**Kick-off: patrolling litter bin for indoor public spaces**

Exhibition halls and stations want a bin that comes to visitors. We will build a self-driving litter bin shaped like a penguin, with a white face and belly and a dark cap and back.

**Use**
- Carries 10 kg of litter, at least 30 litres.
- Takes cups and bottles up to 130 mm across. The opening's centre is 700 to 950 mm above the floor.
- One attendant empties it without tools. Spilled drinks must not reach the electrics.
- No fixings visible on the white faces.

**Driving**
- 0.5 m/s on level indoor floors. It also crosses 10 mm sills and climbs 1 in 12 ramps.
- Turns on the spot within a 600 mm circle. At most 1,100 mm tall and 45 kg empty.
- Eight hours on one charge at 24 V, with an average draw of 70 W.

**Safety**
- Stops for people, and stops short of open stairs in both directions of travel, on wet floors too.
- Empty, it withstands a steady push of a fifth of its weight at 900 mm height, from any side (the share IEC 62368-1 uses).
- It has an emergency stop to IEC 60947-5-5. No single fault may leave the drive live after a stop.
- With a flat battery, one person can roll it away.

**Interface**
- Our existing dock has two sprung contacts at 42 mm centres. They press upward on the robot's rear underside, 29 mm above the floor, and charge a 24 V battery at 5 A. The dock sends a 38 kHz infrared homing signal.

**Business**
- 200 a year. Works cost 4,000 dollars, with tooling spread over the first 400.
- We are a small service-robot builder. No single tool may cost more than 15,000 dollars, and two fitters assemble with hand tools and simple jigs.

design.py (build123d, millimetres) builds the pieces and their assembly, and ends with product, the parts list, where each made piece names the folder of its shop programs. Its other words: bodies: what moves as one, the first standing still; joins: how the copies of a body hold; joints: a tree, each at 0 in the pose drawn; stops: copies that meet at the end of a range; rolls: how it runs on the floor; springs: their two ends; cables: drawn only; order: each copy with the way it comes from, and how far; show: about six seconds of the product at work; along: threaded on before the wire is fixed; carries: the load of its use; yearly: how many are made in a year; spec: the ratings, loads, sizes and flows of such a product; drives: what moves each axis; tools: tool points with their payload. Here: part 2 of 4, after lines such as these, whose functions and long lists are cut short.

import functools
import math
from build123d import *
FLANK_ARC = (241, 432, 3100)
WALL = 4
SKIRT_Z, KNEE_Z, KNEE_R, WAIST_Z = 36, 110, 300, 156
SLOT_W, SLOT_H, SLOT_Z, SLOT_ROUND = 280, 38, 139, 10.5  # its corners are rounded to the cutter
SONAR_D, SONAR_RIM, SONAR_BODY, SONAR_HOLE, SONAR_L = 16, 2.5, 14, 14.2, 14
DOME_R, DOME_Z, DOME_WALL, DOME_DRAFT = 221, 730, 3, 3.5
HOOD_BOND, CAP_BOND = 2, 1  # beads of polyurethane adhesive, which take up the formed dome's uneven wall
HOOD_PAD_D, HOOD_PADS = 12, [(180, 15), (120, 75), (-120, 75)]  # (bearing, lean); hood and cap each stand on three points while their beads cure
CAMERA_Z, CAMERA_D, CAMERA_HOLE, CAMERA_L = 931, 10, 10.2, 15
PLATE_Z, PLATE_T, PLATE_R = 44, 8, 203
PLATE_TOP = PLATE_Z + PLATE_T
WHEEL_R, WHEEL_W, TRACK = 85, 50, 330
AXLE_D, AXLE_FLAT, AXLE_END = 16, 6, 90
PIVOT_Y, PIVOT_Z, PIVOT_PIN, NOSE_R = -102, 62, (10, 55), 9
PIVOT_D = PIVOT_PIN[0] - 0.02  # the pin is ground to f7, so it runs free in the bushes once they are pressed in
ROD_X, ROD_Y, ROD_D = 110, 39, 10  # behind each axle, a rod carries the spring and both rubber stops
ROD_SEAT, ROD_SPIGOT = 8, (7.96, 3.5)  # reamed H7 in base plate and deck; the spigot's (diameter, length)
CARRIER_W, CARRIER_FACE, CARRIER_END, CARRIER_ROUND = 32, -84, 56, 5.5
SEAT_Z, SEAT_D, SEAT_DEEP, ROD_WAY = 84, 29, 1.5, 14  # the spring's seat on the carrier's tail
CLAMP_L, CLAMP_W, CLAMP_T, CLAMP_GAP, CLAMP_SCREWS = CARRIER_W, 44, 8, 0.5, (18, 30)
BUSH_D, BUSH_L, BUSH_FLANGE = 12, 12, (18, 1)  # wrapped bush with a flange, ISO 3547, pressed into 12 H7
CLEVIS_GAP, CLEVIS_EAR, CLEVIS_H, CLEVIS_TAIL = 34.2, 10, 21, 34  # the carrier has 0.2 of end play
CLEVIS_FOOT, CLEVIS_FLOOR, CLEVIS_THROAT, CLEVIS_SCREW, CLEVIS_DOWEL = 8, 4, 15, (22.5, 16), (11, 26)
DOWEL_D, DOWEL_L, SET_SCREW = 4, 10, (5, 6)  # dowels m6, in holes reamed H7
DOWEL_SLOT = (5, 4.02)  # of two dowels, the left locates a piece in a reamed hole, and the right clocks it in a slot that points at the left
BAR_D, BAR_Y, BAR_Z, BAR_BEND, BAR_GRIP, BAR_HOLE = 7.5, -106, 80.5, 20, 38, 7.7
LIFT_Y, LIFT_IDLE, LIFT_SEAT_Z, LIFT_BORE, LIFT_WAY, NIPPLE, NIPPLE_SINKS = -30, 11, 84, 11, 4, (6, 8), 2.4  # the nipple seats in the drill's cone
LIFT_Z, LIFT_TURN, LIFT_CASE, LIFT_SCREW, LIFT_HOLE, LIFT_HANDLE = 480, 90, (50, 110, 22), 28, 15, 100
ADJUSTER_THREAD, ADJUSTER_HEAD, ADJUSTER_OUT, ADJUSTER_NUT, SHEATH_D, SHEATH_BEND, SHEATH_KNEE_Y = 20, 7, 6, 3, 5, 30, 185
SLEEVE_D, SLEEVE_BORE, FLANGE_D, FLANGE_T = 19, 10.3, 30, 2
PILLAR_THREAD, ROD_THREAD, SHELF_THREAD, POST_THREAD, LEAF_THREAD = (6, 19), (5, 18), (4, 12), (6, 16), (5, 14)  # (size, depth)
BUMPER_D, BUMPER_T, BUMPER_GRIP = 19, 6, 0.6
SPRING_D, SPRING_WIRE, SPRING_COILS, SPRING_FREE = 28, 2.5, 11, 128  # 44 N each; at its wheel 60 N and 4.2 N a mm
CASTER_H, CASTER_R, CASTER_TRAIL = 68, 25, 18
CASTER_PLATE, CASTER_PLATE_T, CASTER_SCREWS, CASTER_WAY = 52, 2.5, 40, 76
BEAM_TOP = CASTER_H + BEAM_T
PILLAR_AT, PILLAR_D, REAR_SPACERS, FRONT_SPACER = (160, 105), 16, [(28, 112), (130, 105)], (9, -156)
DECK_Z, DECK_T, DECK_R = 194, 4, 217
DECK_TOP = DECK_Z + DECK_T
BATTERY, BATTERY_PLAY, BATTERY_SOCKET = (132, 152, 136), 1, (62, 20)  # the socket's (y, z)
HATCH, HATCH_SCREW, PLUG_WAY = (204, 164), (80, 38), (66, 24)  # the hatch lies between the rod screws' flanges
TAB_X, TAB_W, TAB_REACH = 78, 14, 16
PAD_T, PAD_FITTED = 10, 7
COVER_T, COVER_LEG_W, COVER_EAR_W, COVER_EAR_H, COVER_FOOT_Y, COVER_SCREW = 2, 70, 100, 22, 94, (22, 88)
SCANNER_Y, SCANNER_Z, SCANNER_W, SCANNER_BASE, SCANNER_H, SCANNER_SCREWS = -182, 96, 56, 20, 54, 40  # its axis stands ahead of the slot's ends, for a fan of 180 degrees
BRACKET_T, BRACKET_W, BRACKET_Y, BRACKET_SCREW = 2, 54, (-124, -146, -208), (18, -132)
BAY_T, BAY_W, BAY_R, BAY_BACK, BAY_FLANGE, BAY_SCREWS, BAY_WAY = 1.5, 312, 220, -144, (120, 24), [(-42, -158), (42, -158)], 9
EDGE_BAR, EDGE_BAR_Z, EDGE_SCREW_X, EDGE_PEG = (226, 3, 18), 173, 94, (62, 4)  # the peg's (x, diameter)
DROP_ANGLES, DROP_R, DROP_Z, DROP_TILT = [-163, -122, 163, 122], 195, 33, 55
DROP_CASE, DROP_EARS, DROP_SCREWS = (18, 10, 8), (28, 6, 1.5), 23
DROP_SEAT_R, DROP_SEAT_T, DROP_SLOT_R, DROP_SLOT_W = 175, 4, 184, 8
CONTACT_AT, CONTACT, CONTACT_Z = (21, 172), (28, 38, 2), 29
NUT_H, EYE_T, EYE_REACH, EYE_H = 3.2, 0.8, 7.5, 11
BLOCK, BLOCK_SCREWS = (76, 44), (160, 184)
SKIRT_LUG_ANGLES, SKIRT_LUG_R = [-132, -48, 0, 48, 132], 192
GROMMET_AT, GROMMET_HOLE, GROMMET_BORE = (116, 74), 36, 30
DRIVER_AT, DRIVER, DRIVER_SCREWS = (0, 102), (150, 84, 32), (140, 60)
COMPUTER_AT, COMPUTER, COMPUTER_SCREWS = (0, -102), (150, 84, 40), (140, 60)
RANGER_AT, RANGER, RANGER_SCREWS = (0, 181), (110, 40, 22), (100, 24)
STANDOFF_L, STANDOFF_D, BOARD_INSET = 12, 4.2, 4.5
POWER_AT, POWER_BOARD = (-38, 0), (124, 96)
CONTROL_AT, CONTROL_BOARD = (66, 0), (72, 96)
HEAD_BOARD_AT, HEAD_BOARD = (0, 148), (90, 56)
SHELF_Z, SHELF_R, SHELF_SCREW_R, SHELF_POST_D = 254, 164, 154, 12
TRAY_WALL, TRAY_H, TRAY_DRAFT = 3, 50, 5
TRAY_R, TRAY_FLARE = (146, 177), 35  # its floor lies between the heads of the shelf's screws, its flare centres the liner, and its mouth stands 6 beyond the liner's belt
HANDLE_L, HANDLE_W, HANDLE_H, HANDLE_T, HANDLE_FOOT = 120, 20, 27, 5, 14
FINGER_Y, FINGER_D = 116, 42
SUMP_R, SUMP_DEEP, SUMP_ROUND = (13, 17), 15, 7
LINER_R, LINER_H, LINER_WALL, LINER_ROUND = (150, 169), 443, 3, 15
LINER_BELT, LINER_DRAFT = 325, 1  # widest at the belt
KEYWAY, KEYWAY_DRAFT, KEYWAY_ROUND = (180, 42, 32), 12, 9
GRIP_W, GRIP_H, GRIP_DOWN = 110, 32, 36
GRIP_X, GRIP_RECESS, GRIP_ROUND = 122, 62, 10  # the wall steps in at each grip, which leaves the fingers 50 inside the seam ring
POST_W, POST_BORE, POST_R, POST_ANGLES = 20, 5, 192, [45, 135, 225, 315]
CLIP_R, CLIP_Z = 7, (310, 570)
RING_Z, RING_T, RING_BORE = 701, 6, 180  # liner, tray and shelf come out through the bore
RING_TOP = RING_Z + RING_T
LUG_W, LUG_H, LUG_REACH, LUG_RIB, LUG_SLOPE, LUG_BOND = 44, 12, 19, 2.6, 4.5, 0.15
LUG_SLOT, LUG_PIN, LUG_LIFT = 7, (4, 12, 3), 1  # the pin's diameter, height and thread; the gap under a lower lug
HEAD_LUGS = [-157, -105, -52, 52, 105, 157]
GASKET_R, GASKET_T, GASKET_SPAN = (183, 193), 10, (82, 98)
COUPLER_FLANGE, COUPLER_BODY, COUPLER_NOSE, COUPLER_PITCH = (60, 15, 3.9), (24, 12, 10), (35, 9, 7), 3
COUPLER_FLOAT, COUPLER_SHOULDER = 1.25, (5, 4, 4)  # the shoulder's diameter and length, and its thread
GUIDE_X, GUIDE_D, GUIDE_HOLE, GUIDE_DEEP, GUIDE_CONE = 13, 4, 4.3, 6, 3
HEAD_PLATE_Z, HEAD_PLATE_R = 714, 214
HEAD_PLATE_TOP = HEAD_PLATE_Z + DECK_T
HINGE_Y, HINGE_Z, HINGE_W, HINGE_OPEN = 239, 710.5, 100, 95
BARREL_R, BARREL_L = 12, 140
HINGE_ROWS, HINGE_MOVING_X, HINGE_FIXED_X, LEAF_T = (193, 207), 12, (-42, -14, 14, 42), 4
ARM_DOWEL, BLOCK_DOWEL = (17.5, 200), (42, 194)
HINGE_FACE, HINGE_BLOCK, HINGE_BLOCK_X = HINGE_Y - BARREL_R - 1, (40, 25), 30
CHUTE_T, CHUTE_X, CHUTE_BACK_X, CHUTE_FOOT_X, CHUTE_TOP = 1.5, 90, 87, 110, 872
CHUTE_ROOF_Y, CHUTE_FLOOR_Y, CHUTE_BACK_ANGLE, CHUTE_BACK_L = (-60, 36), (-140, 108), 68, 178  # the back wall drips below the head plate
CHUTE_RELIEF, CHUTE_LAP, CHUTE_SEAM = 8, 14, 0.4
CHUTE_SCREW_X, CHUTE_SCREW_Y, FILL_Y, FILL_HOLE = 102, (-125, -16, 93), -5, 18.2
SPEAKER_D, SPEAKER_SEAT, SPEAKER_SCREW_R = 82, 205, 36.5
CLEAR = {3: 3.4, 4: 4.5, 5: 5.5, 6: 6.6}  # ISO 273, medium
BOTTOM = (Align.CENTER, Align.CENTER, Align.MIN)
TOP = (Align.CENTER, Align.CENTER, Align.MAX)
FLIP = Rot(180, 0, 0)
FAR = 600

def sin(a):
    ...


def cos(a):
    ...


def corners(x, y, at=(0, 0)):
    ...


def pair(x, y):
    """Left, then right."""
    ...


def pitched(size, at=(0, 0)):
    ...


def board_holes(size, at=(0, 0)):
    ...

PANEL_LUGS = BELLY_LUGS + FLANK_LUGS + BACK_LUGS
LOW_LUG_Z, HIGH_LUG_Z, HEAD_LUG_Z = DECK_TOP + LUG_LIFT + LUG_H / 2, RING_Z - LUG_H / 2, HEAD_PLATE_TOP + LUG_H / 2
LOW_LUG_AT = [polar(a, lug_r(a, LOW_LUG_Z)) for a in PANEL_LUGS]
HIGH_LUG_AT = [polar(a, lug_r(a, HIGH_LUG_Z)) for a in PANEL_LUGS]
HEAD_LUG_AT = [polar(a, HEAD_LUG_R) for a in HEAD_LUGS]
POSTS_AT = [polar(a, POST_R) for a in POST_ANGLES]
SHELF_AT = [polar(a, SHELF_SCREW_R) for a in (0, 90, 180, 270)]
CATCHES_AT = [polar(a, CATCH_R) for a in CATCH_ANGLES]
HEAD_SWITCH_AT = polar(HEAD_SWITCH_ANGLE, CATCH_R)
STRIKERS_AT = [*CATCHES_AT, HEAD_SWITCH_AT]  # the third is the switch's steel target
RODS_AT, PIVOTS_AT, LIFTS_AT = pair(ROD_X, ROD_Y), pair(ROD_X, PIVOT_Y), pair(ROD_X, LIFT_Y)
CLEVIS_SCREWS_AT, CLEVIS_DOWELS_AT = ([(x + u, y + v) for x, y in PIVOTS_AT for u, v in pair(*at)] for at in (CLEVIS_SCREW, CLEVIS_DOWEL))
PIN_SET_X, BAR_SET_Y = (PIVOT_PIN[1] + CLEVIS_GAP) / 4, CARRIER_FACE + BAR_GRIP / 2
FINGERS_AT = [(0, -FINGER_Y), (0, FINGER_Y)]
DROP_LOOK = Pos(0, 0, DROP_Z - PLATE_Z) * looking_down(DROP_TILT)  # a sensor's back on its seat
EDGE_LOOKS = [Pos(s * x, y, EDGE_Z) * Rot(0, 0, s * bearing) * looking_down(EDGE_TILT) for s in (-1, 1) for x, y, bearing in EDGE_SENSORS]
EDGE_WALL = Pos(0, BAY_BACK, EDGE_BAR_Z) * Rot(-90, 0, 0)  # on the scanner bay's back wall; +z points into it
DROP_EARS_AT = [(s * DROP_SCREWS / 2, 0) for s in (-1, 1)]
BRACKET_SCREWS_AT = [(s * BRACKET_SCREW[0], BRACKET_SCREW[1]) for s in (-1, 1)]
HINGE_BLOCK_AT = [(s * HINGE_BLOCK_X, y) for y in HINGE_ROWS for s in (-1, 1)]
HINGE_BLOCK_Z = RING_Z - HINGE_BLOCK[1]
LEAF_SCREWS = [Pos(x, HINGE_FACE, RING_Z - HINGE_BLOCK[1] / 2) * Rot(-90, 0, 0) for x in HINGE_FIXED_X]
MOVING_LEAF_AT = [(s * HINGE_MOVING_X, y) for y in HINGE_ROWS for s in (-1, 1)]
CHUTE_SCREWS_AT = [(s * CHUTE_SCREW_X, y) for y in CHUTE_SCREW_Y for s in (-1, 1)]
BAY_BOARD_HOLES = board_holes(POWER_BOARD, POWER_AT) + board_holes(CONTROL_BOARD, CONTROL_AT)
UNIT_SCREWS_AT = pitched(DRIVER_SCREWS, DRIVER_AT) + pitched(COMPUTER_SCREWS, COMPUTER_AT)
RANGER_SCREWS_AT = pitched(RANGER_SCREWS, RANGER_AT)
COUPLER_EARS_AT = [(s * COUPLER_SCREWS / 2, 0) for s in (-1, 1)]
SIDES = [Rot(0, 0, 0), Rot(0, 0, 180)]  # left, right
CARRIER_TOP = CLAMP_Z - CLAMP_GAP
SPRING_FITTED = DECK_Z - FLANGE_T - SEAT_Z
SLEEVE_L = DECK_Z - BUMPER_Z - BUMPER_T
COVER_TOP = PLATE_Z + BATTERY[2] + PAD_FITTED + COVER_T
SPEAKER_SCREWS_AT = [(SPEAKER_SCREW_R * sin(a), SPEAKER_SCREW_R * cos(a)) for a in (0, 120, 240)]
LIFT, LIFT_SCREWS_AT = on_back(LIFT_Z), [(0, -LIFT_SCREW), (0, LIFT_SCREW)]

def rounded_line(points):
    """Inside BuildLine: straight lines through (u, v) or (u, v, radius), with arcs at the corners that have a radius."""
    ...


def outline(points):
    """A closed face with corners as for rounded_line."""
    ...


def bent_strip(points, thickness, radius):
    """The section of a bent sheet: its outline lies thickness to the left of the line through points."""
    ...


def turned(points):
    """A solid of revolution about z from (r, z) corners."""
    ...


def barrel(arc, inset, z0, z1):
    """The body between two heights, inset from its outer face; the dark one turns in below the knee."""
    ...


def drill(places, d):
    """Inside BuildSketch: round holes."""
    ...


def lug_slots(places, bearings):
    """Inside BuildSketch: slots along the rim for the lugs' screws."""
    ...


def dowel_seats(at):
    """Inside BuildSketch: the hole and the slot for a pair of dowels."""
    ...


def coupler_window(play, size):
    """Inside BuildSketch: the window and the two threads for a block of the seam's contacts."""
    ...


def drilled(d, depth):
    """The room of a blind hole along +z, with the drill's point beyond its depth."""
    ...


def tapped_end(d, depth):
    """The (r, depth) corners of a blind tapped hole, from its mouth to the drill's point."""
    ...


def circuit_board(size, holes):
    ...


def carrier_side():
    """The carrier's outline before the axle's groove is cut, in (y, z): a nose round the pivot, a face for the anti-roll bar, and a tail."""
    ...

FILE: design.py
def make_axle_carrier():
    """A trailing arm, in place but for x; both sides take the same piece."""
    side, size = carrier_side(), SET_SCREW[0]
    bar_hole, lift_bore = drilled(BAR_HOLE, BAR_GRIP), drilled(LIFT_BORE, LIFT_SEAT_Z - PIVOT_Z)
    with BuildPart() as part:
        with BuildSketch(Plane.YZ):
            add(side)
            with Locations((0, WHEEL_R)):
                Rectangle(AXLE_D, AXLE_D, align=(Align.CENTER, Align.MIN), mode=Mode.SUBTRACT)
            drill([(0, WHEEL_R)], AXLE_D)
            drill([(PIVOT_Y, PIVOT_Z)], BUSH_D)
        extrude(amount=CARRIER_W / 2, both=True)
        chamfer([e for e in part.edges().filter_by(GeomType.CIRCLE) if abs(e.radius - BUSH_D / 2) < 0.01], 0.5)
        with Locations((0, ROD_Y, SEAT_Z)):
            Cylinder(SEAT_D / 2, CARRIER_TOP - SEAT_Z, align=BOTTOM, mode=Mode.SUBTRACT)
            Hole(ROD_WAY / 2)
        with Locations(*pitched(CLAMP_SCREWS)):
            Hole(3)
        with Locations(Pos(0, CARRIER_FACE, BAR_Z) * Rot(-90, 0, 0)):
            add(bar_hole, mode=Mode.SUBTRACT)
            Cone(BAR_HOLE / 2 + 0.5, BAR_HOLE / 2, 0.5, align=BOTTOM, mode=Mode.SUBTRACT)
        with Locations((0, BAR_SET_Y, BAR_Z)):
            Cylinder(size / 2, CARRIER_TOP - BAR_Z, align=BOTTOM, mode=Mode.SUBTRACT)
        with Locations((0, LIFT_Y, PIVOT_Z)):  # the lift cable's nipple idles in this bore
            add(lift_bore, mode=Mode.SUBTRACT)
            Hole(LIFT_WAY / 2)
    return part.part


def make_clevis():
    """Carries a carrier's pivot; the origin is on the base plate, under the pin."""
    (d, width), high = PIVOT_PIN, PIVOT_Z - PLATE_TOP
    side = outline([(-CLEVIS_EAR, 0), (CLEVIS_TAIL, 0), (CLEVIS_TAIL, CLEVIS_FOOT), (CLEVIS_EAR, CLEVIS_FOOT), (CLEVIS_EAR, CLEVIS_H), (-CLEVIS_EAR, CLEVIS_H)])
    with BuildPart() as part:
        with BuildSketch(Plane.YZ):
            add(side)
            drill([(0, high)], d)
        extrude(amount=width / 2, both=True)
        with Locations((0, 0, CLEVIS_FLOOR)):
            Box(CLEVIS_GAP, FAR, CLEVIS_H, align=BOTTOM, mode=Mode.SUBTRACT)
        with BuildSketch():
            RectangleRounded(CLEVIS_GAP, 2 * CLEVIS_THROAT, 4.5)
        extrude(amount=CLEVIS_FLOOR, mode=Mode.SUBTRACT)
        chamfer(part.edges().group_by(Axis.Z)[-1].filter_by(Axis.Y).sort_by(Axis.X)[1:3], 0.5)
        with Locations(*pair(*CLEVIS_SCREW)):
            Hole(CLEAR[6] / 2)
        with Locations(CLEVIS_DOWEL):
            Hole(DOWEL_D / 2)
        with BuildSketch():
            with Locations(pair(*CLEVIS_DOWEL)[1]):
                SlotOverall(*DOWEL_SLOT)
        extrude(amount=CLEVIS_FLOOR, mode=Mode.SUBTRACT)
        with Locations(*[(x, y, high) for x, y in pair(PIN_SET_X, 0)]):
            Cylinder(SET_SCREW[0] / 2, CLEVIS_H, align=BOTTOM, mode=Mode.SUBTRACT)
    return part.part


def make_anti_roll_bar():
    """A staple of spring wire whose legs are held in the two carriers; the origin is the middle of its back."""
    tip = CARRIER_FACE + BAR_GRIP - BAR_Y
    with BuildPart() as part:
        with BuildLine() as path:
            rounded_line([(ROD_X, tip), (ROD_X, 0, BAR_BEND), (-ROD_X, 0, BAR_BEND), (-ROD_X, tip)])
        with BuildSketch(Plane((ROD_X, tip, 0), z_dir=(0, -1, 0))):
            Circle(BAR_D / 2)
        sweep(path=path.wire())
        chamfer(part.edges().group_by(Axis.Y)[-1], 0.5)
    return part.part


def make_axle_clamp():
    with BuildPart() as part:
        with BuildSketch():
            RectangleRounded(CLAMP_L, CLAMP_W, 3)
            drill(pitched(CLAMP_SCREWS), CLEAR[6])
        extrude(amount=CLAMP_T)
    return part.part


def make_spring_sleeve():
    """z = 0 under the flange; the tube points down and ends in a lead-in."""
    bore, r, length = SLEEVE_BORE / 2, SLEEVE_D / 2, SLEEVE_L - FLANGE_T
    return turned([(bore, FLANGE_T), (FLANGE_D / 2, FLANGE_T), (FLANGE_D / 2, 0), (r, 0), (r, 0.8 - length), (r - 0.5, -length), (bore, -length)])


def make_bump_stop():
    with BuildPart() as part:
        with BuildSketch():
            Circle(BUMPER_D / 2)
            Circle((ROD_D - BUMPER_GRIP) / 2, mode=Mode.SUBTRACT)
        extrude(amount=BUMPER_T)
    return part.part


def make_spring():
    with BuildPart() as part:
        with BuildSketch():
            Circle(SPRING_D / 2)
            Circle(SPRING_D / 2 - SPRING_WIRE, mode=Mode.SUBTRACT)
        extrude(amount=SPRING_FITTED)
    return part.part


def cover_lines():
    """The inner face of the battery cover: its legs in (y, z) and its ears in (x, z)."""
    x, y, top = BATTERY[0] / 2 + BATTERY_PLAY, BATTERY[1] / 2 + BATTERY_PLAY, COVER_TOP - COVER_T - PLATE_TOP
    legs = [(-COVER_FOOT_Y, 0), (-y, 0), (-y, top), (y, top), (y, 0), (COVER_FOOT_Y, 0)]
    return legs, [(-x, top - COVER_EAR_H), (-x, top), (x, top), (x, top - COVER_EAR_H)]


def make_battery_cover():
    legs, ears = (bent_strip(line, COVER_T, COVER_T) for line in cover_lines())
    with BuildPart() as part:
        extrude(Plane.YZ * legs, COVER_LEG_W / 2, both=True)
        extrude(Plane.XZ * ears, COVER_EAR_W / 2, both=True)
        with Locations(*corners(*COVER_SCREW)):
            Cylinder(CLEAR[4] / 2, COVER_T, align=BOTTOM, mode=Mode.SUBTRACT)
    return part.part


def make_battery_hatch():
    """Its two windows fit round the tabs and keep them from turning."""
    with BuildPart() as part:
        with BuildSketch():
            RectangleRounded(*HATCH, 6)
            drill(corners(*HATCH_SCREW), CLEAR[4])
            with Locations(*[side * Pos(TAB_X - TAB_REACH / 2, 0) for side in SIDES]):
                SlotCenterToCenter(TAB_REACH, TAB_W + 2, mode=Mode.SUBTRACT)
        extrude(amount=COVER_T)
    return part.part


def make_battery_tab():
    """Holds the pack while the hatch is off; slackened, it turns aside about its screw at the origin."""
    with BuildPart() as part:
        with BuildSketch():
            with Locations((-TAB_REACH / 2, 0)):
                SlotCenterToCenter(TAB_REACH, TAB_W)
            drill([(0, 0)], CLEAR[4])
        extrude(amount=COVER_T)
    return part.part


def make_battery_pad():
    with BuildPart() as part:
        with BuildSketch():
            RectangleRounded(COVER_LEG_W - 10, COVER_EAR_W, 5)
        extrude(amount=PAD_T)
    return part.part


def bracket_line():
    """The underside of the scanner bracket, in (y, z)."""
    heel, riser, toe = BRACKET_Y
    shelf = SCANNER_Z - BRACKET_T - BEAM_TOP
    return [(toe, shelf), (riser, shelf), (riser, 0), (heel, 0)]


def make_scanner_bracket():
    section = bent_strip(bracket_line(), BRACKET_T, BRACKET_T)
    with BuildPart() as part:
        extrude(Plane.YZ * section, BRACKET_W / 2, both=True)
        with Locations(*BRACKET_SCREWS_AT):
            Hole(CLEAR[4] / 2)
        with Locations(*pitched((SCANNER_SCREWS, SCANNER_SCREWS), (0, SCANNER_Y))):
            Hole(CLEAR[3] / 2)
    return part.part


def bay_line():
    """The inner face of the scanner bay, in (y, z), from its flange to its floor."""
    floor, roof = SLOT_Z - SLOT_H / 2, DECK_Z - BAY_T
    return [(BAY_BACK - BAY_FLANGE[1], roof), (BAY_BACK, roof), (BAY_BACK, floor), (-BAY_R - 1, floor)]


def bay_floor_holes():
    """(place, diameter): the scanner's, and drains that let a driver reach the screws above."""
    return [((0, SCANNER_Y), SCANNER_W), *[(at, BAY_WAY) for at in LOW_LUG_AT[1:3] + BAY_SCREWS]]


def bay_wall_holes():
    """(x, diameter): for the edge seat's screws and pegs."""
    return [(s * x, d) for x, d in ((EDGE_SCREW_X, CLEAR[3]), (EDGE_PEG[0], EDGE_PEG[1] + 0.4)) for s in (-1, 1)]


def make_scanner_bay():
    """The dark recess behind the base cover's slot."""
    section, floor = bent_strip(bay_line(), BAY_T, BAY_T), SLOT_Z - SLOT_H / 2
    with BuildPart() as part:
        extrude(Plane.YZ * section, BAY_W / 2, both=True)
        Cylinder(BAY_R, FAR, align=BOTTOM, mode=Mode.INTERSECT)
        with Locations(*[(s * (BAY_FLANGE[0] + FAR) / 2, 0, DECK_Z - 3 * BAY_T) for s in (-1, 1)]):
            Box(FAR, FAR, 10, align=BOTTOM, mode=Mode.SUBTRACT)
        for at, d in bay_floor_holes():
            with Locations((*at, floor)):
                Cylinder(d / 2, BAY_T, align=TOP, mode=Mode.SUBTRACT)
        for at, d in [(SHELF_AT[0], BAY_WAY), *[(at, CLEAR[4]) for at in BAY_SCREWS]]:
            with Locations((*at, DECK_Z)):
                Cylinder(d / 2, BAY_T, align=TOP, mode=Mode.SUBTRACT)
        for x, d in bay_wall_holes():
            with Locations(EDGE_WALL * Pos(x, 0)):
                Cylinder(d / 2, BAY_T, align=BOTTOM, mode=Mode.SUBTRACT)
    return part.part


def make_edge_seat():
    """A bar on the scanner bay's back wall, above the slot and the scanner's plane, with a wedge for each forward drop sensor."""
    length, _, height = EDGE_BAR
    from_wall = (Align.CENTER, Align.MAX, Align.CENTER)
    with BuildPart() as part:
        with Locations(*EDGE_LOOKS):
            Box(DROP_EARS[0] + 2, DROP_CASE[1] - 2, 30, align=TOP)
        with Locations((0, BAY_BACK, EDGE_BAR_Z)):
            Box(length, FAR, height, align=from_wall, mode=Mode.INTERSECT)
            Box(*EDGE_BAR, align=from_wall)
        with Locations(*[EDGE_WALL * Pos(*at) for at in pair(EDGE_PEG[0], 0)]):
            Cylinder(EDGE_PEG[1] / 2, 3, align=BOTTOM)
        chamfer(part.edges().group_by(Axis.Y)[-1], 0.5)
        with Locations(*[EDGE_WALL * Pos(*at) for at in pair(EDGE_SCREW_X, 0)]):
            Box(20, height, 11, align=TOP)
            Cylinder(1.15, 9, align=TOP, mode=Mode.SUBTRACT)
        with Locations(*EDGE_LOOKS):
            Box(DROP_EARS[0] + 2, DROP_CASE[1] + 2, DROP_CASE[2], align=BOTTOM, mode=Mode.SUBTRACT)
            with Locations(*DROP_EARS_AT):
                Cylinder(0.85, 6, align=TOP, mode=Mode.SUBTRACT)
    return part.part


def make_drop_seat():
    """A wedge under the base plate; z = 0 on the plate, above the sensor's window, and +y points inward."""
    screw_y, slot_y = DROP_R - DROP_SEAT_R, DROP_R - DROP_SLOT_R
    with BuildPart() as part:
        Box(DROP_EARS[0], 13.5, PLATE_Z - DROP_Z, align=(Align.CENTER, Align.MIN, Align.MAX))
        split(bisect_by=Plane(DROP_LOOK), keep=Keep.BOTTOM)
        with BuildSketch():
            SlotCenterPoint((0, screw_y - 4), (0, screw_y), 12)
            drill([(0, screw_y)], CLEAR[4])
        extrude(amount=-DROP_SEAT_T)
        with BuildSketch():  # the key
            with Locations((0, slot_y - 0.3)):
                RectangleRounded(DROP_SLOT_W - 0.5, 6, 2, align=(Align.CENTER, Align.MAX))
        extrude(amount=3)
        chamfer(part.edges().group_by(Axis.Z)[-1], 0.5)
        with Locations(*[DROP_LOOK * Pos(*at) for at in DROP_EARS_AT]):
            Cylinder(0.85, 6, align=TOP, mode=Mode.SUBTRACT)
    return part.part


def make_contact_block():
    """z = 0 under the contacts."""
    top = PLATE_Z - CONTACT_Z
    with BuildPart() as part:
        with BuildSketch(Plane.XY.offset(1)):
            RectangleRounded(*BLOCK, 5)
        extrude(amount=top - 1)
        with BuildSketch():
            with Locations((-CONTACT_AT[0], 0), (CONTACT_AT[0], 0)):
                RectangleRounded(CONTACT[0] + 0.6, CONTACT[1] + 0.6, 4.3)
        extrude(amount=CONTACT[2], mode=Mode.SUBTRACT)
        with Locations((-CONTACT_AT[0], 0), (CONTACT_AT[0], 0), *[(0, y - CONTACT_AT[1]) for y in BLOCK_SCREWS]):
            Hole(CLEAR[4] / 2)
        with Locations(*[(0, y - CONTACT_AT[1], top - 7) for y in BLOCK_SCREWS]):
            Cylinder(4.2, top, align=TOP, mode=Mode.SUBTRACT)
    return part.part


def make_contact():
    with BuildPart() as part:
        with BuildSketch():
            RectangleRounded(*CONTACT[:2], 4)
            drill([(0, 0)], 4)
        extrude(amount=CONTACT[2])
    return part.part


def make_skirt_lug():
    """Bonded into the base cover; z = 0 under the base plate, on its screw."""
    inside = Pos(0, SKIRT_LUG_R, -PLATE_Z) * barrel(FLANK_ARC, WALL + LUG_BOND, SKIRT_Z - 5, 120)
    plan = outline([(-18, -20), (18, -20), (18, -6), (8, 8, 5), (-8, 8, 5), (-18, -6)])
    with BuildPart() as part:
        extrude(plan, PLATE_Z - SKIRT_Z - 1, dir=(0, 0, -1))
        add(inside, mode=Mode.INTERSECT)
        Hole(CLEAR[4] / 2)
    return part.part


def make_deck():
    with BuildPart() as part:
        with BuildSketch():
            Circle(DECK_R)
            drill(corners(*PILLAR_AT) + POSTS_AT + LIFTS_AT, CLEAR[6])
            drill(RODS_AT, ROD_SEAT)
            drill(SHELF_AT, CLEAR[4])
            drill(LOW_LUG_AT, LUG_PIN[2])
            drill(corners(*GROMMET_AT), GROMMET_HOLE)
            drill(BAY_BOARD_HOLES, STANDOFF_D)
            drill(UNIT_SCREWS_AT + RANGER_SCREWS_AT + BAY_SCREWS, 4)
        extrude(amount=DECK_T)
    return part.part


def make_power_board():
    return circuit_board(POWER_BOARD, board_holes(POWER_BOARD))


def make_control_board():
    return circuit_board(CONTROL_BOARD, board_holes(CONTROL_BOARD))


def make_head_board():
    return circuit_board(HEAD_BOARD, board_holes(HEAD_BOARD))


# ---------------------------------------------------------------- upper frame and head frame
def post_section():
    """The corners of a 20 x 20 profile with a 6 mm slot in each face."""
    h = POST_W / 2
    side = [(-h, -h), (-3, -h), (-3, 1.8 - h), (-5.6, 1.8 - h), (-5.6, -6.8), (-3, -4.2), (3, -4.2), (5.6, -6.8), (5.6, 1.8 - h), (3, 1.8 - h), (3, -h)]
    return [(round(x * cos(a) - y * sin(a), 3), round(x * sin(a) + y * cos(a), 3)) for a in (0, 90, 180, 270) for x, y in side]


def make_post():
    length, section = RING_Z - DECK_TOP, outline(post_section())
    with BuildPart() as part:
        extrude(section, length, dir=(0, 0, 1))
        Hole(POST_BORE / 2)
        with Locations(Pos(0, 0, 0), Pos(0, 0, length) * FLIP):
            Cylinder(POST_THREAD[0] / 2, POST_THREAD[1], align=BOTTOM, mode=Mode.SUBTRACT)
    return part.part


def make_shelf():
    """A closed roof over the boards, with two finger holes, which the tray's sumps fill."""
    with BuildPart() as part:
        with BuildSketch():
            Circle(SHELF_R)
            drill(FINGERS_AT, FINGER_D)
            drill(SHELF_AT, CLEAR[4])
        extrude(amount=DECK_T)
    return part.part


def tray_body(inset, height):
    """The tray's outer shape, or with its wall as inset the room in it: a floor with two sumps, a flare and a drafted rim."""
    flare, draft = math.atan2(TRAY_R[1] - TRAY_R[0], TRAY_FLARE), math.radians(TRAY_DRAFT)
    foot = TRAY_R[0] - inset * math.tan(math.pi / 4 - flare / 2)
    r, z, _ = Vector(TRAY_R[1], TRAY_FLARE) - Vector(inset / math.cos((flare - draft) / 2), 0).rotate(Axis.Z, -math.degrees(flare + draft) / 2)
    dish = turned([(0, inset), (foot, inset, 8 - inset), (r, z, 8 - inset), (r + math.tan(draft) * (height - z), height), (0, height)])
    shift, rim = inset * math.tan(math.atan2(SUMP_DEEP, SUMP_R[1] - SUMP_R[0]) / 2), FINGER_D / 2
    sump = turned([(0, inset - SUMP_DEEP), (SUMP_R[0] - shift, inset - SUMP_DEEP, SUMP_ROUND - inset), (SUMP_R[1] - shift, inset, SUMP_ROUND - TRAY_WALL + inset), (rim, inset), (rim, inset + 1), (0, inset + 1)])
    with BuildPart() as part:
        add(dish)
        with Locations(*FINGERS_AT):
            add(sump)
    return part.part


def make_drip_tray():
    outer, room = tray_body(0, TRAY_H), tray_body(TRAY_WALL, TRAY_H + 1)
    with BuildPart() as part:
        add(outer)
        add(room, mode=Mode.SUBTRACT)
    return part.part


def make_tray_handle():
    """A bridge on the tray's floor, which the liner's keyway straddles; the tray lifts out by it."""
    x, top = HANDLE_L / 2 - HANDLE_T, HANDLE_H - HANDLE_T
    toe = HANDLE_L / 2 + HANDLE_FOOT
    section = bent_strip([(-toe, 0), (-x, 0), (-x, top), (x, top), (x, 0), (toe, 0)], HANDLE_T, 1)
    with BuildPart() as part:
        extrude(Plane.XZ * section, HANDLE_W / 2, both=True)
    return part.part


def liner_body(inset, height):
    """The liner's outer shape, or with its wall as inset the room in it: a floor with a keyway, a tapered wall and two recesses."""
    lean, draft, belt = (LINER_R[1] - LINER_R[0]) / LINER_BELT, math.tan(math.radians(LINER_DRAFT)), LINER_R[1] - inset
    body = turned([(0, inset), (LINER_R[0] - inset + lean * inset, inset, LINER_ROUND - inset), (belt, LINER_BELT), (belt - draft * (height - LINER_BELT), height), (0, height)])
    (length, width, deep), grown = KEYWAY, 2 * inset / cos(KEYWAY_DRAFT)
    x, z = GRIP_X - inset, LINER_H - GRIP_RECESS - inset * math.tan(math.radians(22.5))
    recess = outline([(x - 100 * draft, z + 100), (x, z, GRIP_ROUND + inset), (x + 100, z - 100), (x + 100, z + 100)])
    with BuildPart() as part:
        add(body.rotate(Axis.Z, 90))
        for side in SIDES:
            extrude(side * (Plane.XZ * recess), FAR, both=True, mode=Mode.SUBTRACT)
        rims = [e for e in part.edges() if e.geom_type != GeomType.LINE and LINER_BELT + 1 < (e @ 0.5).Z < height - 1]
        fillet(rims, GRIP_ROUND - inset)
        with BuildSketch():
            SlotOverall(length + grown, width + grown)
        extrude(amount=deep + inset, taper=KEYWAY_DRAFT, mode=Mode.SUBTRACT)
        for level, radius in ((deep + inset, KEYWAY_ROUND + inset), (inset, KEYWAY_ROUND - inset)):
            fillet([e for e in part.edges() if abs((e @ 0.5).Z - level) < 0.01 and e.length < length], radius)
    return part.part


def make_liner():
    outer, room = liner_body(0, LINER_H), liner_body(LINER_WALL, LINER_H + 1)
    with BuildPart() as part:
        add(outer)
        add(room, mode=Mode.SUBTRACT)
        with BuildSketch(Plane.YZ):
            with Locations((0, LINER_H - GRIP_DOWN)):
                SlotOverall(GRIP_W, GRIP_H)
        extrude(amount=FAR, both=True, mode=Mode.SUBTRACT)
    return part.part


def make_seam_ring():
    with BuildPart() as part:
        with BuildSketch():
            Circle(DECK_R)
            RectangleRounded(HINGE_W, HINGE_FACE, 3, align=(Align.CENTER, Align.MIN))  # the open head's stop
            Circle(RING_BORE, mode=Mode.SUBTRACT)
            drill(POSTS_AT, CLEAR[6])
            drill(HINGE_BLOCK_AT, CLEAR[5])
            dowel_seats(BLOCK_DOWEL)
            lug_slots(HIGH_LUG_AT, PANEL_LUGS)
            coupler_window(0.2, 3)
            drill([HEAD_SWITCH_AT], 12)
            drill(CATCHES_AT, 4)
        extrude(amount=RING_T)
    return part.part


def make_hinge_block():
    """In place under the seam ring."""
    with BuildPart() as part:
        with Locations((0, HINGE_FACE, RING_Z)):
            Box(HINGE_W, *HINGE_BLOCK, align=(Align.CENTER, Align.MAX, Align.MAX))
        with Locations(*[(x, y, RING_Z) for x, y in HINGE_BLOCK_AT]):
            Hole(LEAF_THREAD[0] / 2)
        with Locations(*[(x, y, RING_Z) for x, y in pair(*BLOCK_DOWEL)]):
            Hole(DOWEL_D / 2)
        with Locations(*[at * FLIP for at in LEAF_SCREWS]):
            add(turned([(0, 0), *tapped_end(*LEAF_THREAD)]), mode=Mode.SUBTRACT)
    return part.part


def make_gasket():
    """A short cushion of open-cell polyurethane foam under the shut head; squeezed from 10 to 7 (5 kPa) it pushes with 3 N."""
    first, last = GASKET_SPAN
    with BuildPart() as part:
        with BuildSketch():
            with BuildLine(mode=Mode.PRIVATE) as line:
                CenterArc((0, 0), sum(GASKET_R) / 2, (first - last) / 2, last - first)
            SlotArc(line.edges()[0], GASKET_R[1] - GASKET_R[0])
        extrude(amount=GASKET_T)
    return part.part


def make_panel_lug():
    """Bonded to a shell; the origin is the middle of its hole, and its narrow side is up."""
    r, rise = DOME_R - 1, LUG_H * math.tan(math.radians(LUG_SLOPE)) / 2
    plan = outline([(-LUG_W / 2, -LUG_REACH - 5), (LUG_W / 2, -LUG_REACH - 5), (LUG_W / 2, -12), (2.4, 5.6, 5), (-2.4, 5.6, 5), (-LUG_W / 2, -12)])
    rib = LUG_RIB / 2  # two windows leave a boss, three ribs and the bonding plate
    window = outline([(rib, -10), (rib, -16.5, 1), (21.5, -15.2, 1), (6.2, -1.3, 1), (rib, -5.6, 1)])
    with BuildPart() as windows:
        extrude(Pos(0, 0, -LUG_H / 2) * window, LUG_H, dir=(0, 0, 1), taper=1)
        mirror(about=Plane.YZ)
    with BuildPart() as part:
        extrude(Pos(0, 0, -LUG_H / 2) * plan, LUG_H, dir=(0, 0, 1), taper=1)
        add(windows.part, mode=Mode.SUBTRACT)
        with Locations(Pos(0, r - LUG_REACH) * Rot(0, 0, 90)):
            Cone(r + rise, r - rise, LUG_H, mode=Mode.INTERSECT)
        with Locations(Rot(0, 0, 0), FLIP):  # drafted to both ends, for an M4 heat-set insert from either, or a pin of the deck
            Cone(2.44, 2.5, LUG_H / 2, align=BOTTOM, mode=Mode.SUBTRACT)
    return part.part

def make_head_plate():
    with BuildPart() as part:
        with BuildSketch():
            Circle(HEAD_PLATE_R)
            with Locations((0, CHUTE_FLOOR_Y[1])):
                RectangleRounded(2 * CHUTE_X, FAR, 3, align=(Align.CENTER, Align.MAX), mode=Mode.SUBTRACT)
            drill(MOVING_LEAF_AT, CLEAR[5])
            dowel_seats(ARM_DOWEL)
            lug_slots(HEAD_LUG_AT, HEAD_LUGS)
            coupler_window(COUPLER_FLOAT, COUPLER_SHOULDER[2])
            drill(board_holes(HEAD_BOARD, HEAD_BOARD_AT), STANDOFF_D)
            drill(STRIKERS_AT + CHUTE_SCREWS_AT, 4)
        extrude(amount=DECK_T)
    return part.part


def chute_lines():
    """The inner face of the chute: across it in (x, z), and its roof and back wall in (y, z)."""
    top, back = CHUTE_TOP - HEAD_PLATE_TOP, CHUTE_ROOF_Y[1] + 3
    across = [(-CHUTE_FOOT_X, 0), (-CHUTE_X, 0), (-CHUTE_X, top), (CHUTE_X, top), (CHUTE_X, 0), (CHUTE_FOOT_X, 0)]
    return across, [(0, top), (back, top), (back + CHUTE_BACK_L * cos(CHUTE_BACK_ANGLE), top - CHUTE_BACK_L * sin(CHUTE_BACK_ANGLE))]


def chute_side():
    """The chute's outline from the side, in (y, z)."""
    top, (a, b), (c, d) = CHUTE_TOP - HEAD_PLATE_TOP, CHUTE_ROOF_Y, CHUTE_FLOOR_Y
    neck = top - CHUTE_RELIEF
    return [(c, -1), (d, -1), (d, 12), (b + CHUTE_LAP, neck), (b, neck), (b, top + 5), (a, top + 5), (a, neck), (c, 12)]


def chute_apron():
    """The stretch of the back wall, in (y, z), that is wide enough to close on the sides."""
    _, (y, z), end = chute_lines()[1]
    return [(y + CHUTE_RELIEF * cos(CHUTE_BACK_ANGLE), z - CHUTE_RELIEF * sin(CHUTE_BACK_ANGLE)), end]


def make_chute():
    across, along, apron = (bent_strip(line, CHUTE_T, CHUTE_T) for line in (*chute_lines(), chute_apron()))
    side = outline(chute_side())
    with BuildPart() as part:
        extrude(Plane.XZ * across, FAR, both=True)
        extrude(Plane.YZ * side, FAR, both=True, mode=Mode.INTERSECT)
        extrude(Plane.YZ * along, CHUTE_BACK_X, both=True)
        extrude(Plane.YZ * apron, CHUTE_X - CHUTE_SEAM, both=True)
        with Locations(*CHUTE_SCREWS_AT):
            Hole(CLEAR[4] / 2)
        with Locations((0, FILL_Y)):
            Hole(FILL_HOLE / 2)
    return part.part


# ---------------------------------------------------------------- bought units
def make_motor_stator():
    """Axle and wound stator of a hub motor; z along the axle, outward, with the flat toward +y."""
    end, r = AXLE_END - TRACK / 2, AXLE_D / 2
    body = turned([(0, end), (r - 0.5, end), (r, end + 0.5), (r, -23), (7.5, -23), (7.5, -14), (12, -14), (12, -11), (54, -11), (54, 11), (38, 11), (38, -7), (12, -7), (12, 13), (7.5, 13), (7.5, 22), (0, 22)])
    with BuildPart() as part:
        add(body)
        with Locations((0, AXLE_FLAT, end)):
            Box(AXLE_D, AXLE_D, ROD_X + CLAMP_L / 2 - AXLE_END, align=(Align.CENTER, Align.MIN, Align.MIN), mode=Mode.SUBTRACT)
    return part.part


def make_motor_brake():
    """The motor's spring-applied brake, in the stator's cup."""
    return turned([(12.5, -7), (36, -7), (36, 6), (30, 6), (30, 9), (36, 9), (36, 12), (12.5, 12)])


def make_motor_hub():
    body = turned([(0, 25), (24, 25), (30, 22), (66, 22), (66, -22), (26, -22), (22, -26), (8.2, -26), (8.2, -23.5), (16, -23.5), (16, -14.5), (22, -14.5), (26, -18), (59, -18), (59, -12), (54.6, -12), (54.6, 12), (59, 12), (59, 18), (26, 18), (22, 13.5), (16, 13.5), (16, 22.5), (0, 22.5)])
    with BuildPart() as part:
        add(body)
        with BuildSketch(Plane.XY.offset(-22)):  # the side cover's screws
            with PolarLocations(61.5, 6):
                Circle(3)
        extrude(amount=-1.5)
    return part.part


def make_motor_bearing():
    """6002-2RS."""
    return turned([(7.52, 0), (10, 0), (10, 0.5), (14, 0.5), (14, 0), (16, 0), (16, 9), (14, 9), (14, 8.5), (10, 8.5), (10, 9), (7.52, 9)])


def make_bush():
    """z = 0 under its flange."""
    bore, r, (rim, t) = PIVOT_PIN[0] / 2 + 0.02, BUSH_D / 2, BUSH_FLANGE
    return turned([(bore, t), (rim / 2, t), (rim / 2, 0), (r, 0), (r, t + 0.6 - BUSH_L), (r - 0.3, t - BUSH_L), (bore, t - BUSH_L)])


def make_dowel(d, length):
    """ISO 2338."""
    r, c = d / 2, d / 10
    return turned([(0, 0), (r - c, 0), (r, c), (r, length - c), (r - c, length), (0, length)])


def make_pivot_pin():
    r, length = PIVOT_D / 2, PIVOT_PIN[1]
    return turned([(0, 0), (r - 1, 0), (r, 1), (r, length - 1), (r - 1, length), (0, length)])


def make_lug_pin():
    """z = 0 under its shoulder."""
    d, height, size = LUG_PIN
    return screw([(0, -DECK_T), (size / 2 - 0.3, -DECK_T), (size / 2, 0.3 - DECK_T), (size / 2, 0), (d / 2, 0), (d / 2, height - 2), (d / 2 - 0.7, height), (0, height)], 1.5, 2)


def make_lift_case():
    """z = 0 on the back panel's outer face; the sheaths end in its two ferrules."""
    width, length, deep = LIFT_CASE
    with BuildPart() as part:
        with BuildSketch(Plane.XY.offset(-LIFT_FACE - 3)):
            with Locations((0, LIFT_SCREW + 8)):
                RectangleRounded(width, length, 8, align=(Align.CENTER, Align.MAX))
        extrude(amount=-deep)
        with Locations(*[Pos(at) * Rot(-90, 0, 0) for at in LIFT_FERRULES]):
            Cylinder(4.5, 10, align=BOTTOM)
        with Locations(*[(x, y, -LIFT_FACE) for x, y in LIFT_SCREWS_AT]):
            Cylinder(6, 3, align=TOP)
            Cylinder(2.5, 11, align=TOP, mode=Mode.SUBTRACT)
        add(lift_spindle(0.05), mode=Mode.SUBTRACT)
    return part.part


def lift_spindle(play):
    return turned([(0, 4), (7 + play, 4), (7 + play, play - 14), (16 + play, play - 14), (16 + play, -22 - play), (0, -22 - play)])


def make_lift_crank():
    """The case's moving part; its spindle ends in a square of 10, DIN 79."""
    with BuildPart() as part:
        add(lift_spindle(0))
        Box(9.9, 9.9, 13.8, align=BOTTOM)
        Cylinder(2.5, 14, align=BOTTOM, mode=Mode.SUBTRACT)
    return part.part


def make_lift_handle():
    """It hangs down while the robot drives."""
    with BuildPart() as part:
        with BuildSketch(Plane.XY.offset(9)):
            SlotCenterPoint((0, -LIFT_HANDLE / 2), (0, -8), 16)
        extrude(amount=5)
        fillet(part.edges().filter_by(Plane.XY), 2)
        with Locations((0, 0, 4)):
            Cylinder(11, 10, align=BOTTOM)
            Box(10, 10, 10, align=BOTTOM, mode=Mode.SUBTRACT)
    return part.part


def make_adjuster():
    """A hollow screw that stops a Bowden sheath; z = 0 under its head."""
    return turned([(1.5, -ADJUSTER_THREAD), (3, -ADJUSTER_THREAD), (3, 0), (4.5, 0), (4.5, ADJUSTER_HEAD), (1.5, ADJUSTER_HEAD)])


def make_nipple():
    """z = 0 where the wire leaves it."""
    d, length = NIPPLE
    return turned([(0, 0), (d / 2, 0, 2), (d / 2, -length, 1), (0, -length)])


def make_tyre():
    h = WHEEL_W / 2
    grooves = [p for z in (-8, 8) for p in ((WHEEL_R, z - 1), (WHEEL_R - 2, z - 1), (WHEEL_R - 2, z + 1), (WHEEL_R, z + 1))]
    return turned([(66, -h), (WHEEL_R, -h, 12), *grooves, (WHEEL_R, h, 12), (66, h)])


def make_caster_plate():
    """z = 0 on the floor, under the swivel."""
    with BuildPart() as part:
        with BuildSketch(Plane.XY.offset(CASTER_H)):
            RectangleRounded(CASTER_PLATE, CASTER_PLATE, 5)
            drill(pitched((CASTER_SCREWS, CASTER_SCREWS)), CLEAR[5])
        extrude(amount=-CASTER_PLATE_T)
        with Locations((0, 0, CASTER_H - CASTER_PLATE_T)):
            Cylinder(18, 4.5, align=TOP)
            Cylinder(4, 12, align=TOP)
        with Locations((0, 0, 54.5)):
            Cylinder(8, 2, align=TOP)
    return part.part


def make_caster_fork():
    leg = outline([(-12, 58), (15, 58), (CASTER_TRAIL + 8, CASTER_R - 7, 6), (CASTER_TRAIL - 7, CASTER_R - 7, 6)])
    with BuildPart() as part:
        with Locations((0, 0, 54.55)):
            Cylinder(19, 6.4, align=BOTTOM)
        for x in (-12.5, 10.5):
            extrude(Plane.YZ.offset(x) * leg, 2, dir=(1, 0, 0))
        with Locations((0, CASTER_TRAIL, CASTER_R)):
            Cylinder(3, 29, rotation=(0, 90, 0))
        Hole(4.05)
    return part.part


def make_caster_wheel():
    return turned([(3.05, -10.3), (8, -10.3), (10, -7), (18, -7), (18, -9), (CASTER_R, -9, 5), (CASTER_R, 9, 5), (18, 9), (18, 7), (10, 7), (8, 10.3), (3.05, 10.3)])


def make_battery():
    with BuildPart() as part:
        Box(*BATTERY, align=BOTTOM)
        fillet(part.edges(), 4)
        Cylinder(40, 18, align=BOTTOM, mode=Mode.SUBTRACT)
        Box(25, 90, 2, align=BOTTOM)  # pull strap, over a dish for the fingers
        with Locations((-BATTERY[0] / 2 - 3, *BATTERY_SOCKET)):  # XT60 socket
            Box(8, 16, 9)
    return part.part


def flanged_unit(size, screws, sockets, fins=0):
    """A case between two mounting flanges; sockets are (x, y, z, width along y)."""
    with BuildPart() as part:
        with BuildSketch():
            RectangleRounded(*size[:2], 4)
            drill(pitched(screws), CLEAR[4])
        extrude(amount=3)
        Box(size[0] - 24, size[1], size[2], align=BOTTOM)
        if fins:
            with BuildSketch(Plane.XY.offset(size[2])):
                with GridLocations(9, 0, fins, 1):
                    Rectangle(5, size[1])
            extrude(amount=-6, mode=Mode.SUBTRACT)
        for x, y, z, width in sockets:
            with Locations((x, y, z)):
                Box(8, width, 9)
    return part.part


def make_motor_driver():
    x = DRIVER[0] / 2 - 12
    return flanged_unit(DRIVER, DRIVER_SCREWS, [(-x, -14, 20, 18), (x, -14, 20, 18), (-x, 14, 20, 16), (x, 14, 20, 10)], 13)


def make_computer():
    x = COMPUTER[0] / 2 - 12
    return flanged_unit(COMPUTER, COMPUTER_SCREWS, [(-x, -14, 22, 12), (-x, 14, 22, 10), (x, -14, 22, 12), (x, 0, 22, 8), (x, 14, 22, 12)], 13)


def make_sonar_controller():
    x = RANGER[0] / 2 - 12
    return flanged_unit(RANGER, RANGER_SCREWS, [(-x, 0, 14, 16), (x, 0, 14, 16), (30, RANGER[1] / 2, 14, 8)])


def make_scanner():
    r = SCANNER_W / 2 - 1
    head = turned([(0, 0), (r, 0), (r, 34), (r - 1, 35), (r - 1, 49), (r, 50), (r, SCANNER_H, 2), (0, SCANNER_H)])
    with BuildPart() as part:
        with BuildSketch():
            RectangleRounded(SCANNER_W, SCANNER_W, 8)
        extrude(amount=SCANNER_BASE)
        add(head)
        with Locations(*pitched((SCANNER_SCREWS, SCANNER_SCREWS))):
            Cylinder(1.5, 8, align=BOTTOM, mode=Mode.SUBTRACT)
    return part.part


def probe(face):
    """A rim on a plain body with a lead-in; z = 0 on the rim's face, and its lead leaves at the back."""
    rim, r = SONAR_D / 2, SONAR_BODY / 2
    return turned([*face, (rim, 0, 1), (rim, -SONAR_RIM), (r, -SONAR_RIM), (r, 1 - SONAR_L), (r - 1, -SONAR_L), (0, -SONAR_L)])


def make_sonar():
    return probe([(0, -1.5), (5.8, -1.5), (6, 0)])


def make_dock_receiver():
    return probe([(0, 1), (4, 1), (5, 0)])


def barrel_sensor(d, thread_length, length, across_flats):
    """z = 0 under its hexagon; it looks along -z."""
    with BuildPart() as part:
        Cylinder(d / 2, thread_length, align=TOP)
        Cylinder(d / 2, length, align=BOTTOM)
        with BuildSketch():
            RegularPolygon(across_flats / 2, 6, major_radius=False)
        extrude(amount=4)
    return part.part


def make_drop_sensor():
    """z = 0 on its back; it looks along +z."""
    with BuildPart() as part:
        with BuildSketch():
            RectangleRounded(*DROP_EARS[:2], 1)
            drill(DROP_EARS_AT, 2.4)
        extrude(amount=DROP_EARS[2])
        Box(*DROP_CASE, align=BOTTOM)
        with Locations((0, 0, DROP_CASE[2])):
            Box(10, 5, 0.5, align=TOP, mode=Mode.SUBTRACT)
    return part.part


def make_head_switch():
    return barrel_sensor(12, 8, 26, 17)


def make_fill_sensor():
    return barrel_sensor(18, 9, 20, 24)


def make_camera():
    return turned([(0, -0.8), (3.5, -0.8), (3.5, 0), (CAMERA_D / 2, 0), (CAMERA_D / 2, -CAMERA_L), (0, -CAMERA_L)])


def make_hood_pad():
    return turned([(0, 0), (HOOD_PAD_D / 2, 0), (HOOD_PAD_D / 2, HOOD_BOND), (0, HOOD_BOND)])


def make_speaker():
    body = turned([(0, -4), (10, -7), (29, -1), (31, 0), (SPEAKER_D / 2, 0), (SPEAKER_D / 2, -2), (31, -2), (19, -14), (19, -24), (0, -24)])
    with BuildPart() as part:
        add(body)
        with Locations(*SPEAKER_SCREWS_AT):
            Hole(CLEAR[3] / 2)
    return part.part


def make_stop_button():
    head = turned([(0, 26), (20, 23, 3), (20, 15), (11, 13), (11, 6), (14, 6), (15, 0), (11, 0), (11, -18), (0, -18)])
    with BuildPart() as part:
        add(head)
        with Locations((0, 0, -18)):  # contact block
            Box(15, 15, 22, align=TOP)
    return part.part


def make_main_switch():
    with BuildPart() as part:
        add(turned([(0, 4), (14, 4), (15, 0), (11, 0), (11, -18), (0, -18)]))
        with Locations((0, 0, 4)):
            Box(6, 24, 9, align=BOTTOM)
        with Locations((0, 0, -18)):
            Box(15, 15, 16, align=TOP)
    return part.part


def make_charge_jack():
    return turned([(0, -13), (3.25, -13), (3.25, -8), (4, -8), (4, 0), (5, 0), (5, 2), (2.8, 2), (2.8, -7), (1, -7), (1, 1), (0, 1)])


def coupler_housing(ear_hole):
    """Of either half of the seam's contacts; z = 0 under its flange, and its nose points to -z."""
    with BuildPart() as part:
        with BuildSketch():
            RectangleRounded(*COUPLER_FLANGE[:2], 4)
            drill(COUPLER_EARS_AT, ear_hole)
        extrude(amount=COUPLER_FLANGE[2])
        Box(*COUPLER_BODY, align=BOTTOM)
        with BuildSketch():
            RectangleRounded(*COUPLER_NOSE[:2], 2)
        extrude(amount=-COUPLER_NOSE[2])
        chamfer(part.edges().group_by(Axis.Z)[0], 0.5)
    return part.part


def make_pad_block():
    """The flat half, with a countersunk hole for each guide pin."""
    housing = coupler_housing(CLEAR[3])
    with BuildPart() as part:
        add(housing)
        with Locations(*up(pair(GUIDE_X, 0), -COUPLER_NOSE[2])):
            CounterSinkHole(GUIDE_HOLE / 2, GUIDE_HOLE / 2 + 0.7, GUIDE_DEEP + 1, 90)
    return part.part


def make_pin_block():
    """The floating half: two guide pins, and twelve sprung pins, pressed in by 1.5 as the shut head does."""
    housing, proud = coupler_housing(COUPLER_SHOULDER[0] + 2 * COUPLER_FLOAT), HEAD_PLATE_TOP - RING_Z - 2 * COUPLER_NOSE[2]
    tip = -proud - GUIDE_DEEP
    guide = turned([(0, 0), (GUIDE_D / 2, 0), (GUIDE_D / 2, tip + GUIDE_CONE), (0.5, tip), (0, tip)])
    with BuildPart() as part:
        add(housing)
        with BuildSketch(Plane.XY.offset(-COUPLER_NOSE[2])):
            with GridLocations(COUPLER_PITCH, COUPLER_PITCH, 6, 2):
                Circle(0.75)
        extrude(amount=-proud)
        with Locations(*down(pair(GUIDE_X, 0), -COUPLER_NOSE[2])):
            add(guide)
    return part.part


def make_nut(d, across_flats, height):
    with BuildPart() as part:
        with BuildSketch():
            RegularPolygon(across_flats / 2, 6, major_radius=False)
            Circle(d / 2, mode=Mode.SUBTRACT)
        extrude(amount=height)
    return part.part


def make_panel_nut():
    return turned([(11, 0), (14, 0), (14, 5), (11, 5)])


def make_hinge_leaf():
    """The hinge's fixed half: its pin, and two closed barrels, each with a torsion spring and a friction pack; the axis is x."""
    inner, back = HINGE_MOVING_X + 10, HINGE_FACE - HINGE_Y
    with BuildPart() as part:
        with Locations((0, back, 0)):
            Box(HINGE_W, LEAF_T, HINGE_Z - HINGE_BLOCK_Z, align=(Align.CENTER, Align.MIN, Align.MAX))
        Cylinder(BARREL_R, BARREL_L, rotation=(0, 90, 0))
        Box(2 * inner, 30, 28, mode=Mode.SUBTRACT)
        Cylinder(5, HINGE_W, rotation=(0, 90, 0))
        with Locations(*[Pos(0, -HINGE_Y, -HINGE_Z) * at for at in LEAF_SCREWS]):
            Hole(CLEAR[5] / 2)
    return part.part


def make_hinge_arm():
    """The moving half; its nose lies flat on the seam ring's tongue when the head is open."""
    width, back = 2 * (HINGE_MOVING_X + 10) - 0.2, HINGE_FACE - HINGE_Y
    nose = Rot(0, 0, HINGE_OPEN) * outline([(back, -3), (back, -8.5), (0, -8.5), (4, -5), (0, 0)])
    with BuildPart() as part:
        with Locations((0, 0, HEAD_PLATE_Z - HINGE_Z)):
            Box(width, HINGE_Y - HINGE_ROWS[0] + 7, 6.5, align=(Align.CENTER, Align.MAX, Align.MAX))
        Cylinder(BARREL_R, width, rotation=(0, 90, 0))
        extrude(Plane.YZ * nose, width / 2, both=True)
        Cylinder(5.02, width, rotation=(0, 90, 0), mode=Mode.SUBTRACT)
        with Locations(*[(x, y - HINGE_Y) for x, y in MOVING_LEAF_AT]):
            Hole(2.5)
        with Locations(*[(x, y - HINGE_Y) for x, y in pair(*ARM_DOWEL)]):
            Hole(DOWEL_D / 2)
    return part.part


def make_pot_magnet():
    return turned([(0, -5), (2, -5), (2, 0), (8, 0), (8, 4.5), (0, 4.5)])


def make_striker():
    return turned([(0, -5), (2, -5), (2, 0), (8, 0), (8, HEAD_PLATE_Z - RING_TOP - 4.5), (0, HEAD_PLATE_Z - RING_TOP - 4.5)])


def make_grommet(hole, bore, plate, rim):
    """z = 0 under the plate; its thin lip is pushed through from above."""
    hole, bore = hole / 2, bore / 2
    return turned([(bore, -2), (hole + 0.8, -2), (hole + 0.8, 0), (hole, 0), (hole, plate), (hole + rim, plate), (hole + rim, plate + 2), (bore, plate + 2)])


def make_sleeve(bore, d, length):
    """A clinch standoff, or a washer."""
    return turned([(bore / 2, 0), (d / 2, 0), (d / 2, length), (bore / 2, length)])


def make_insert():
    return turned([(2, -8), (2.5, -8), (2.5, 0), (2, 0)])


def make_stud():
    return turned([(0, 0), (2, 0), (2, 25), (0, 25)])


def make_ring_terminal():
    """Its barrel stands upright."""
    with BuildPart() as part:
        with BuildSketch():
            Circle(4)
            Rectangle(4, EYE_REACH, align=(Align.CENTER, Align.MIN))
            Circle(2.15, mode=Mode.SUBTRACT)
        extrude(amount=EYE_T)
        with Locations((0, EYE_REACH)):
            Cylinder(2.3, EYE_H, align=BOTTOM)
    return part.part


def make_cable_clip():
    """x = 0 on the post; its two barbs lie behind the lips of the 6 mm slot."""
    barb = outline([(0, 1), (-4.4, 1), (-4.4, 2.2), (-2.6, 3.8), (-1.8, 3.8), (-1.8, 2.95), (0, 2.95)])
    with BuildPart() as part:
        with BuildSketch():
            add(barb)
            mirror(about=Plane.XZ)
            Rectangle(CLIP_R, 2 * CLIP_R, align=(Align.MIN, Align.CENTER))
            with Locations((CLIP_R, 0)):
                Circle(CLIP_R)
                Circle(CLIP_R - 1.5, mode=Mode.SUBTRACT)
                Rectangle(CLIP_R, 2, align=(Align.MIN, Align.CENTER), mode=Mode.SUBTRACT)  # leads are pressed in through its mouth
        extrude(amount=8, both=True)
    return part.part


def screw(profile, key, depth):
    top = max(p[1] for p in profile)
    with BuildPart() as part:
        add(turned(profile))
        with BuildSketch(Plane.XY.offset(top)):
            RegularPolygon(key / 2, 6, major_radius=False)
        extrude(amount=-depth, mode=Mode.SUBTRACT)
    return part.part


@functools.cache
def make_cap_screw(d, length):
    """ISO 4762."""
    head, key = {3: (5.5, 2.5), 4: (7, 3), 5: (8.5, 4), 6: (10, 5)}[d]
    return screw([(0, -length), (d / 2 - 0.5, -length), (d / 2, 0.5 - length), (d / 2, 0), (head / 2, 0), (head / 2, d), (0, d)], key, 0.55 * d)


@functools.cache
def make_button_screw(d, length):
    """ISO 7380."""
    head, key, h = {3: 5.7, 4: 7.6, 5: 9.5, 6: 10.5}[d], {3: 2, 4: 2.5, 5: 3, 6: 4}[d], 0.55 * d
    return screw([(0, -length), (d / 2 - 0.5, -length), (d / 2, 0.5 - length), (d / 2, 0), (head / 2, 0), (head / 2, 0.2 * h), (0.65 * key, h), (0, h)], key, 0.6 * h)


def make_flanged_screw():
    """ISO 7380-2, M5 x 16."""
    return screw([(0, -16), (2, -16), (2.5, -15.5), (2.5, 0), (5.9, 0), (5.9, 1), (4.4, 1), (2, 2.75), (0, 2.75)], 3, 1.6)


def make_shoulder_screw():
    """z = 0 under its shoulder."""
    d, length, size = COUPLER_SHOULDER
    return screw([(0, -5), (size / 2 - 0.4, -5), (size / 2, -4.6), (size / 2, 0), (d / 2, 0), (d / 2, length), (d, length), (d, length + 3), (0, length + 3)], 3, 2)


def make_set_screw():
    """ISO 4026."""
    d, length = SET_SCREW
    return screw([(0, -length), (d / 2 - 0.6, -length), (d / 2, 0.6 - length), (d / 2, 0), (0, 0)], d / 2, 2.3)


@functools.cache
def make_tapping_screw(d, length):
    head, h = 1.89 * d, 0.83 * d
    return screw([(0, -length), (0.3, -length), (d / 2, 0.8 * d - length), (d / 2, 0), (head / 2, 0), (head / 2, 0.55 * h), (0.32 * head, h), (0, h)], 0.6 * d, 0.5 * h)


def down(places, z):
    """Screws put in from above, bearing on z."""
    return [Pos(x, y, z) for x, y in places]


def up(places, z):
    """Screws put in from below, bearing on z."""
    return [Pos(x, y, z) * FLIP for x, y in places]


MOTORS = [side * Location(Plane((TRACK / 2, 0, WHEEL_R), x_dir=(0, 1, 0), z_dir=(1, 0, 0))) for side in SIDES]
ROD_PLACES, CARRIERS = down(RODS_AT, 0), down(pair(ROD_X, 0), 0)
PIVOTS = [at * Rot(0, 90, 0) for at in down(PIVOTS_AT, PIVOT_Z)]
DOWELS = down(CLEVIS_DOWELS_AT, PLATE_TOP + CLEVIS_FLOOR - DOWEL_L) + down(pair(*BLOCK_DOWEL), RING_Z - DOWEL_L / 2) + down(pair(*ARM_DOWEL), HEAD_PLATE_TOP - DOWEL_L)
SET_SCREW_TIPS = down([(x + u, y) for x, y in PIVOTS_AT for u in (PIN_SET_X, -PIN_SET_X)], PIVOT_Z + PIVOT_D / 2) + down(pair(ROD_X, BAR_SET_Y), BAR_Z + BAR_D / 2)
LOW_LUGS = [Pos(*at, LOW_LUG_Z) * Rot(0, 0, a) * Rot(0, 180, 0) for at, a in zip(LOW_LUG_AT, PANEL_LUGS)]
HIGH_LUGS = [Pos(*at, HIGH_LUG_Z) * Rot(0, 0, a) for at, a in zip(HIGH_LUG_AT, PANEL_LUGS)]
DOME_LUGS = [Pos(*at, HEAD_LUG_Z) * Rot(0, 0, a) for at, a in zip(HEAD_LUG_AT, HEAD_LUGS)]
BOARD_Z, HEAD_BOARD_Z = DECK_Z + STANDOFF_L, HEAD_PLATE_Z + STANDOFF_L
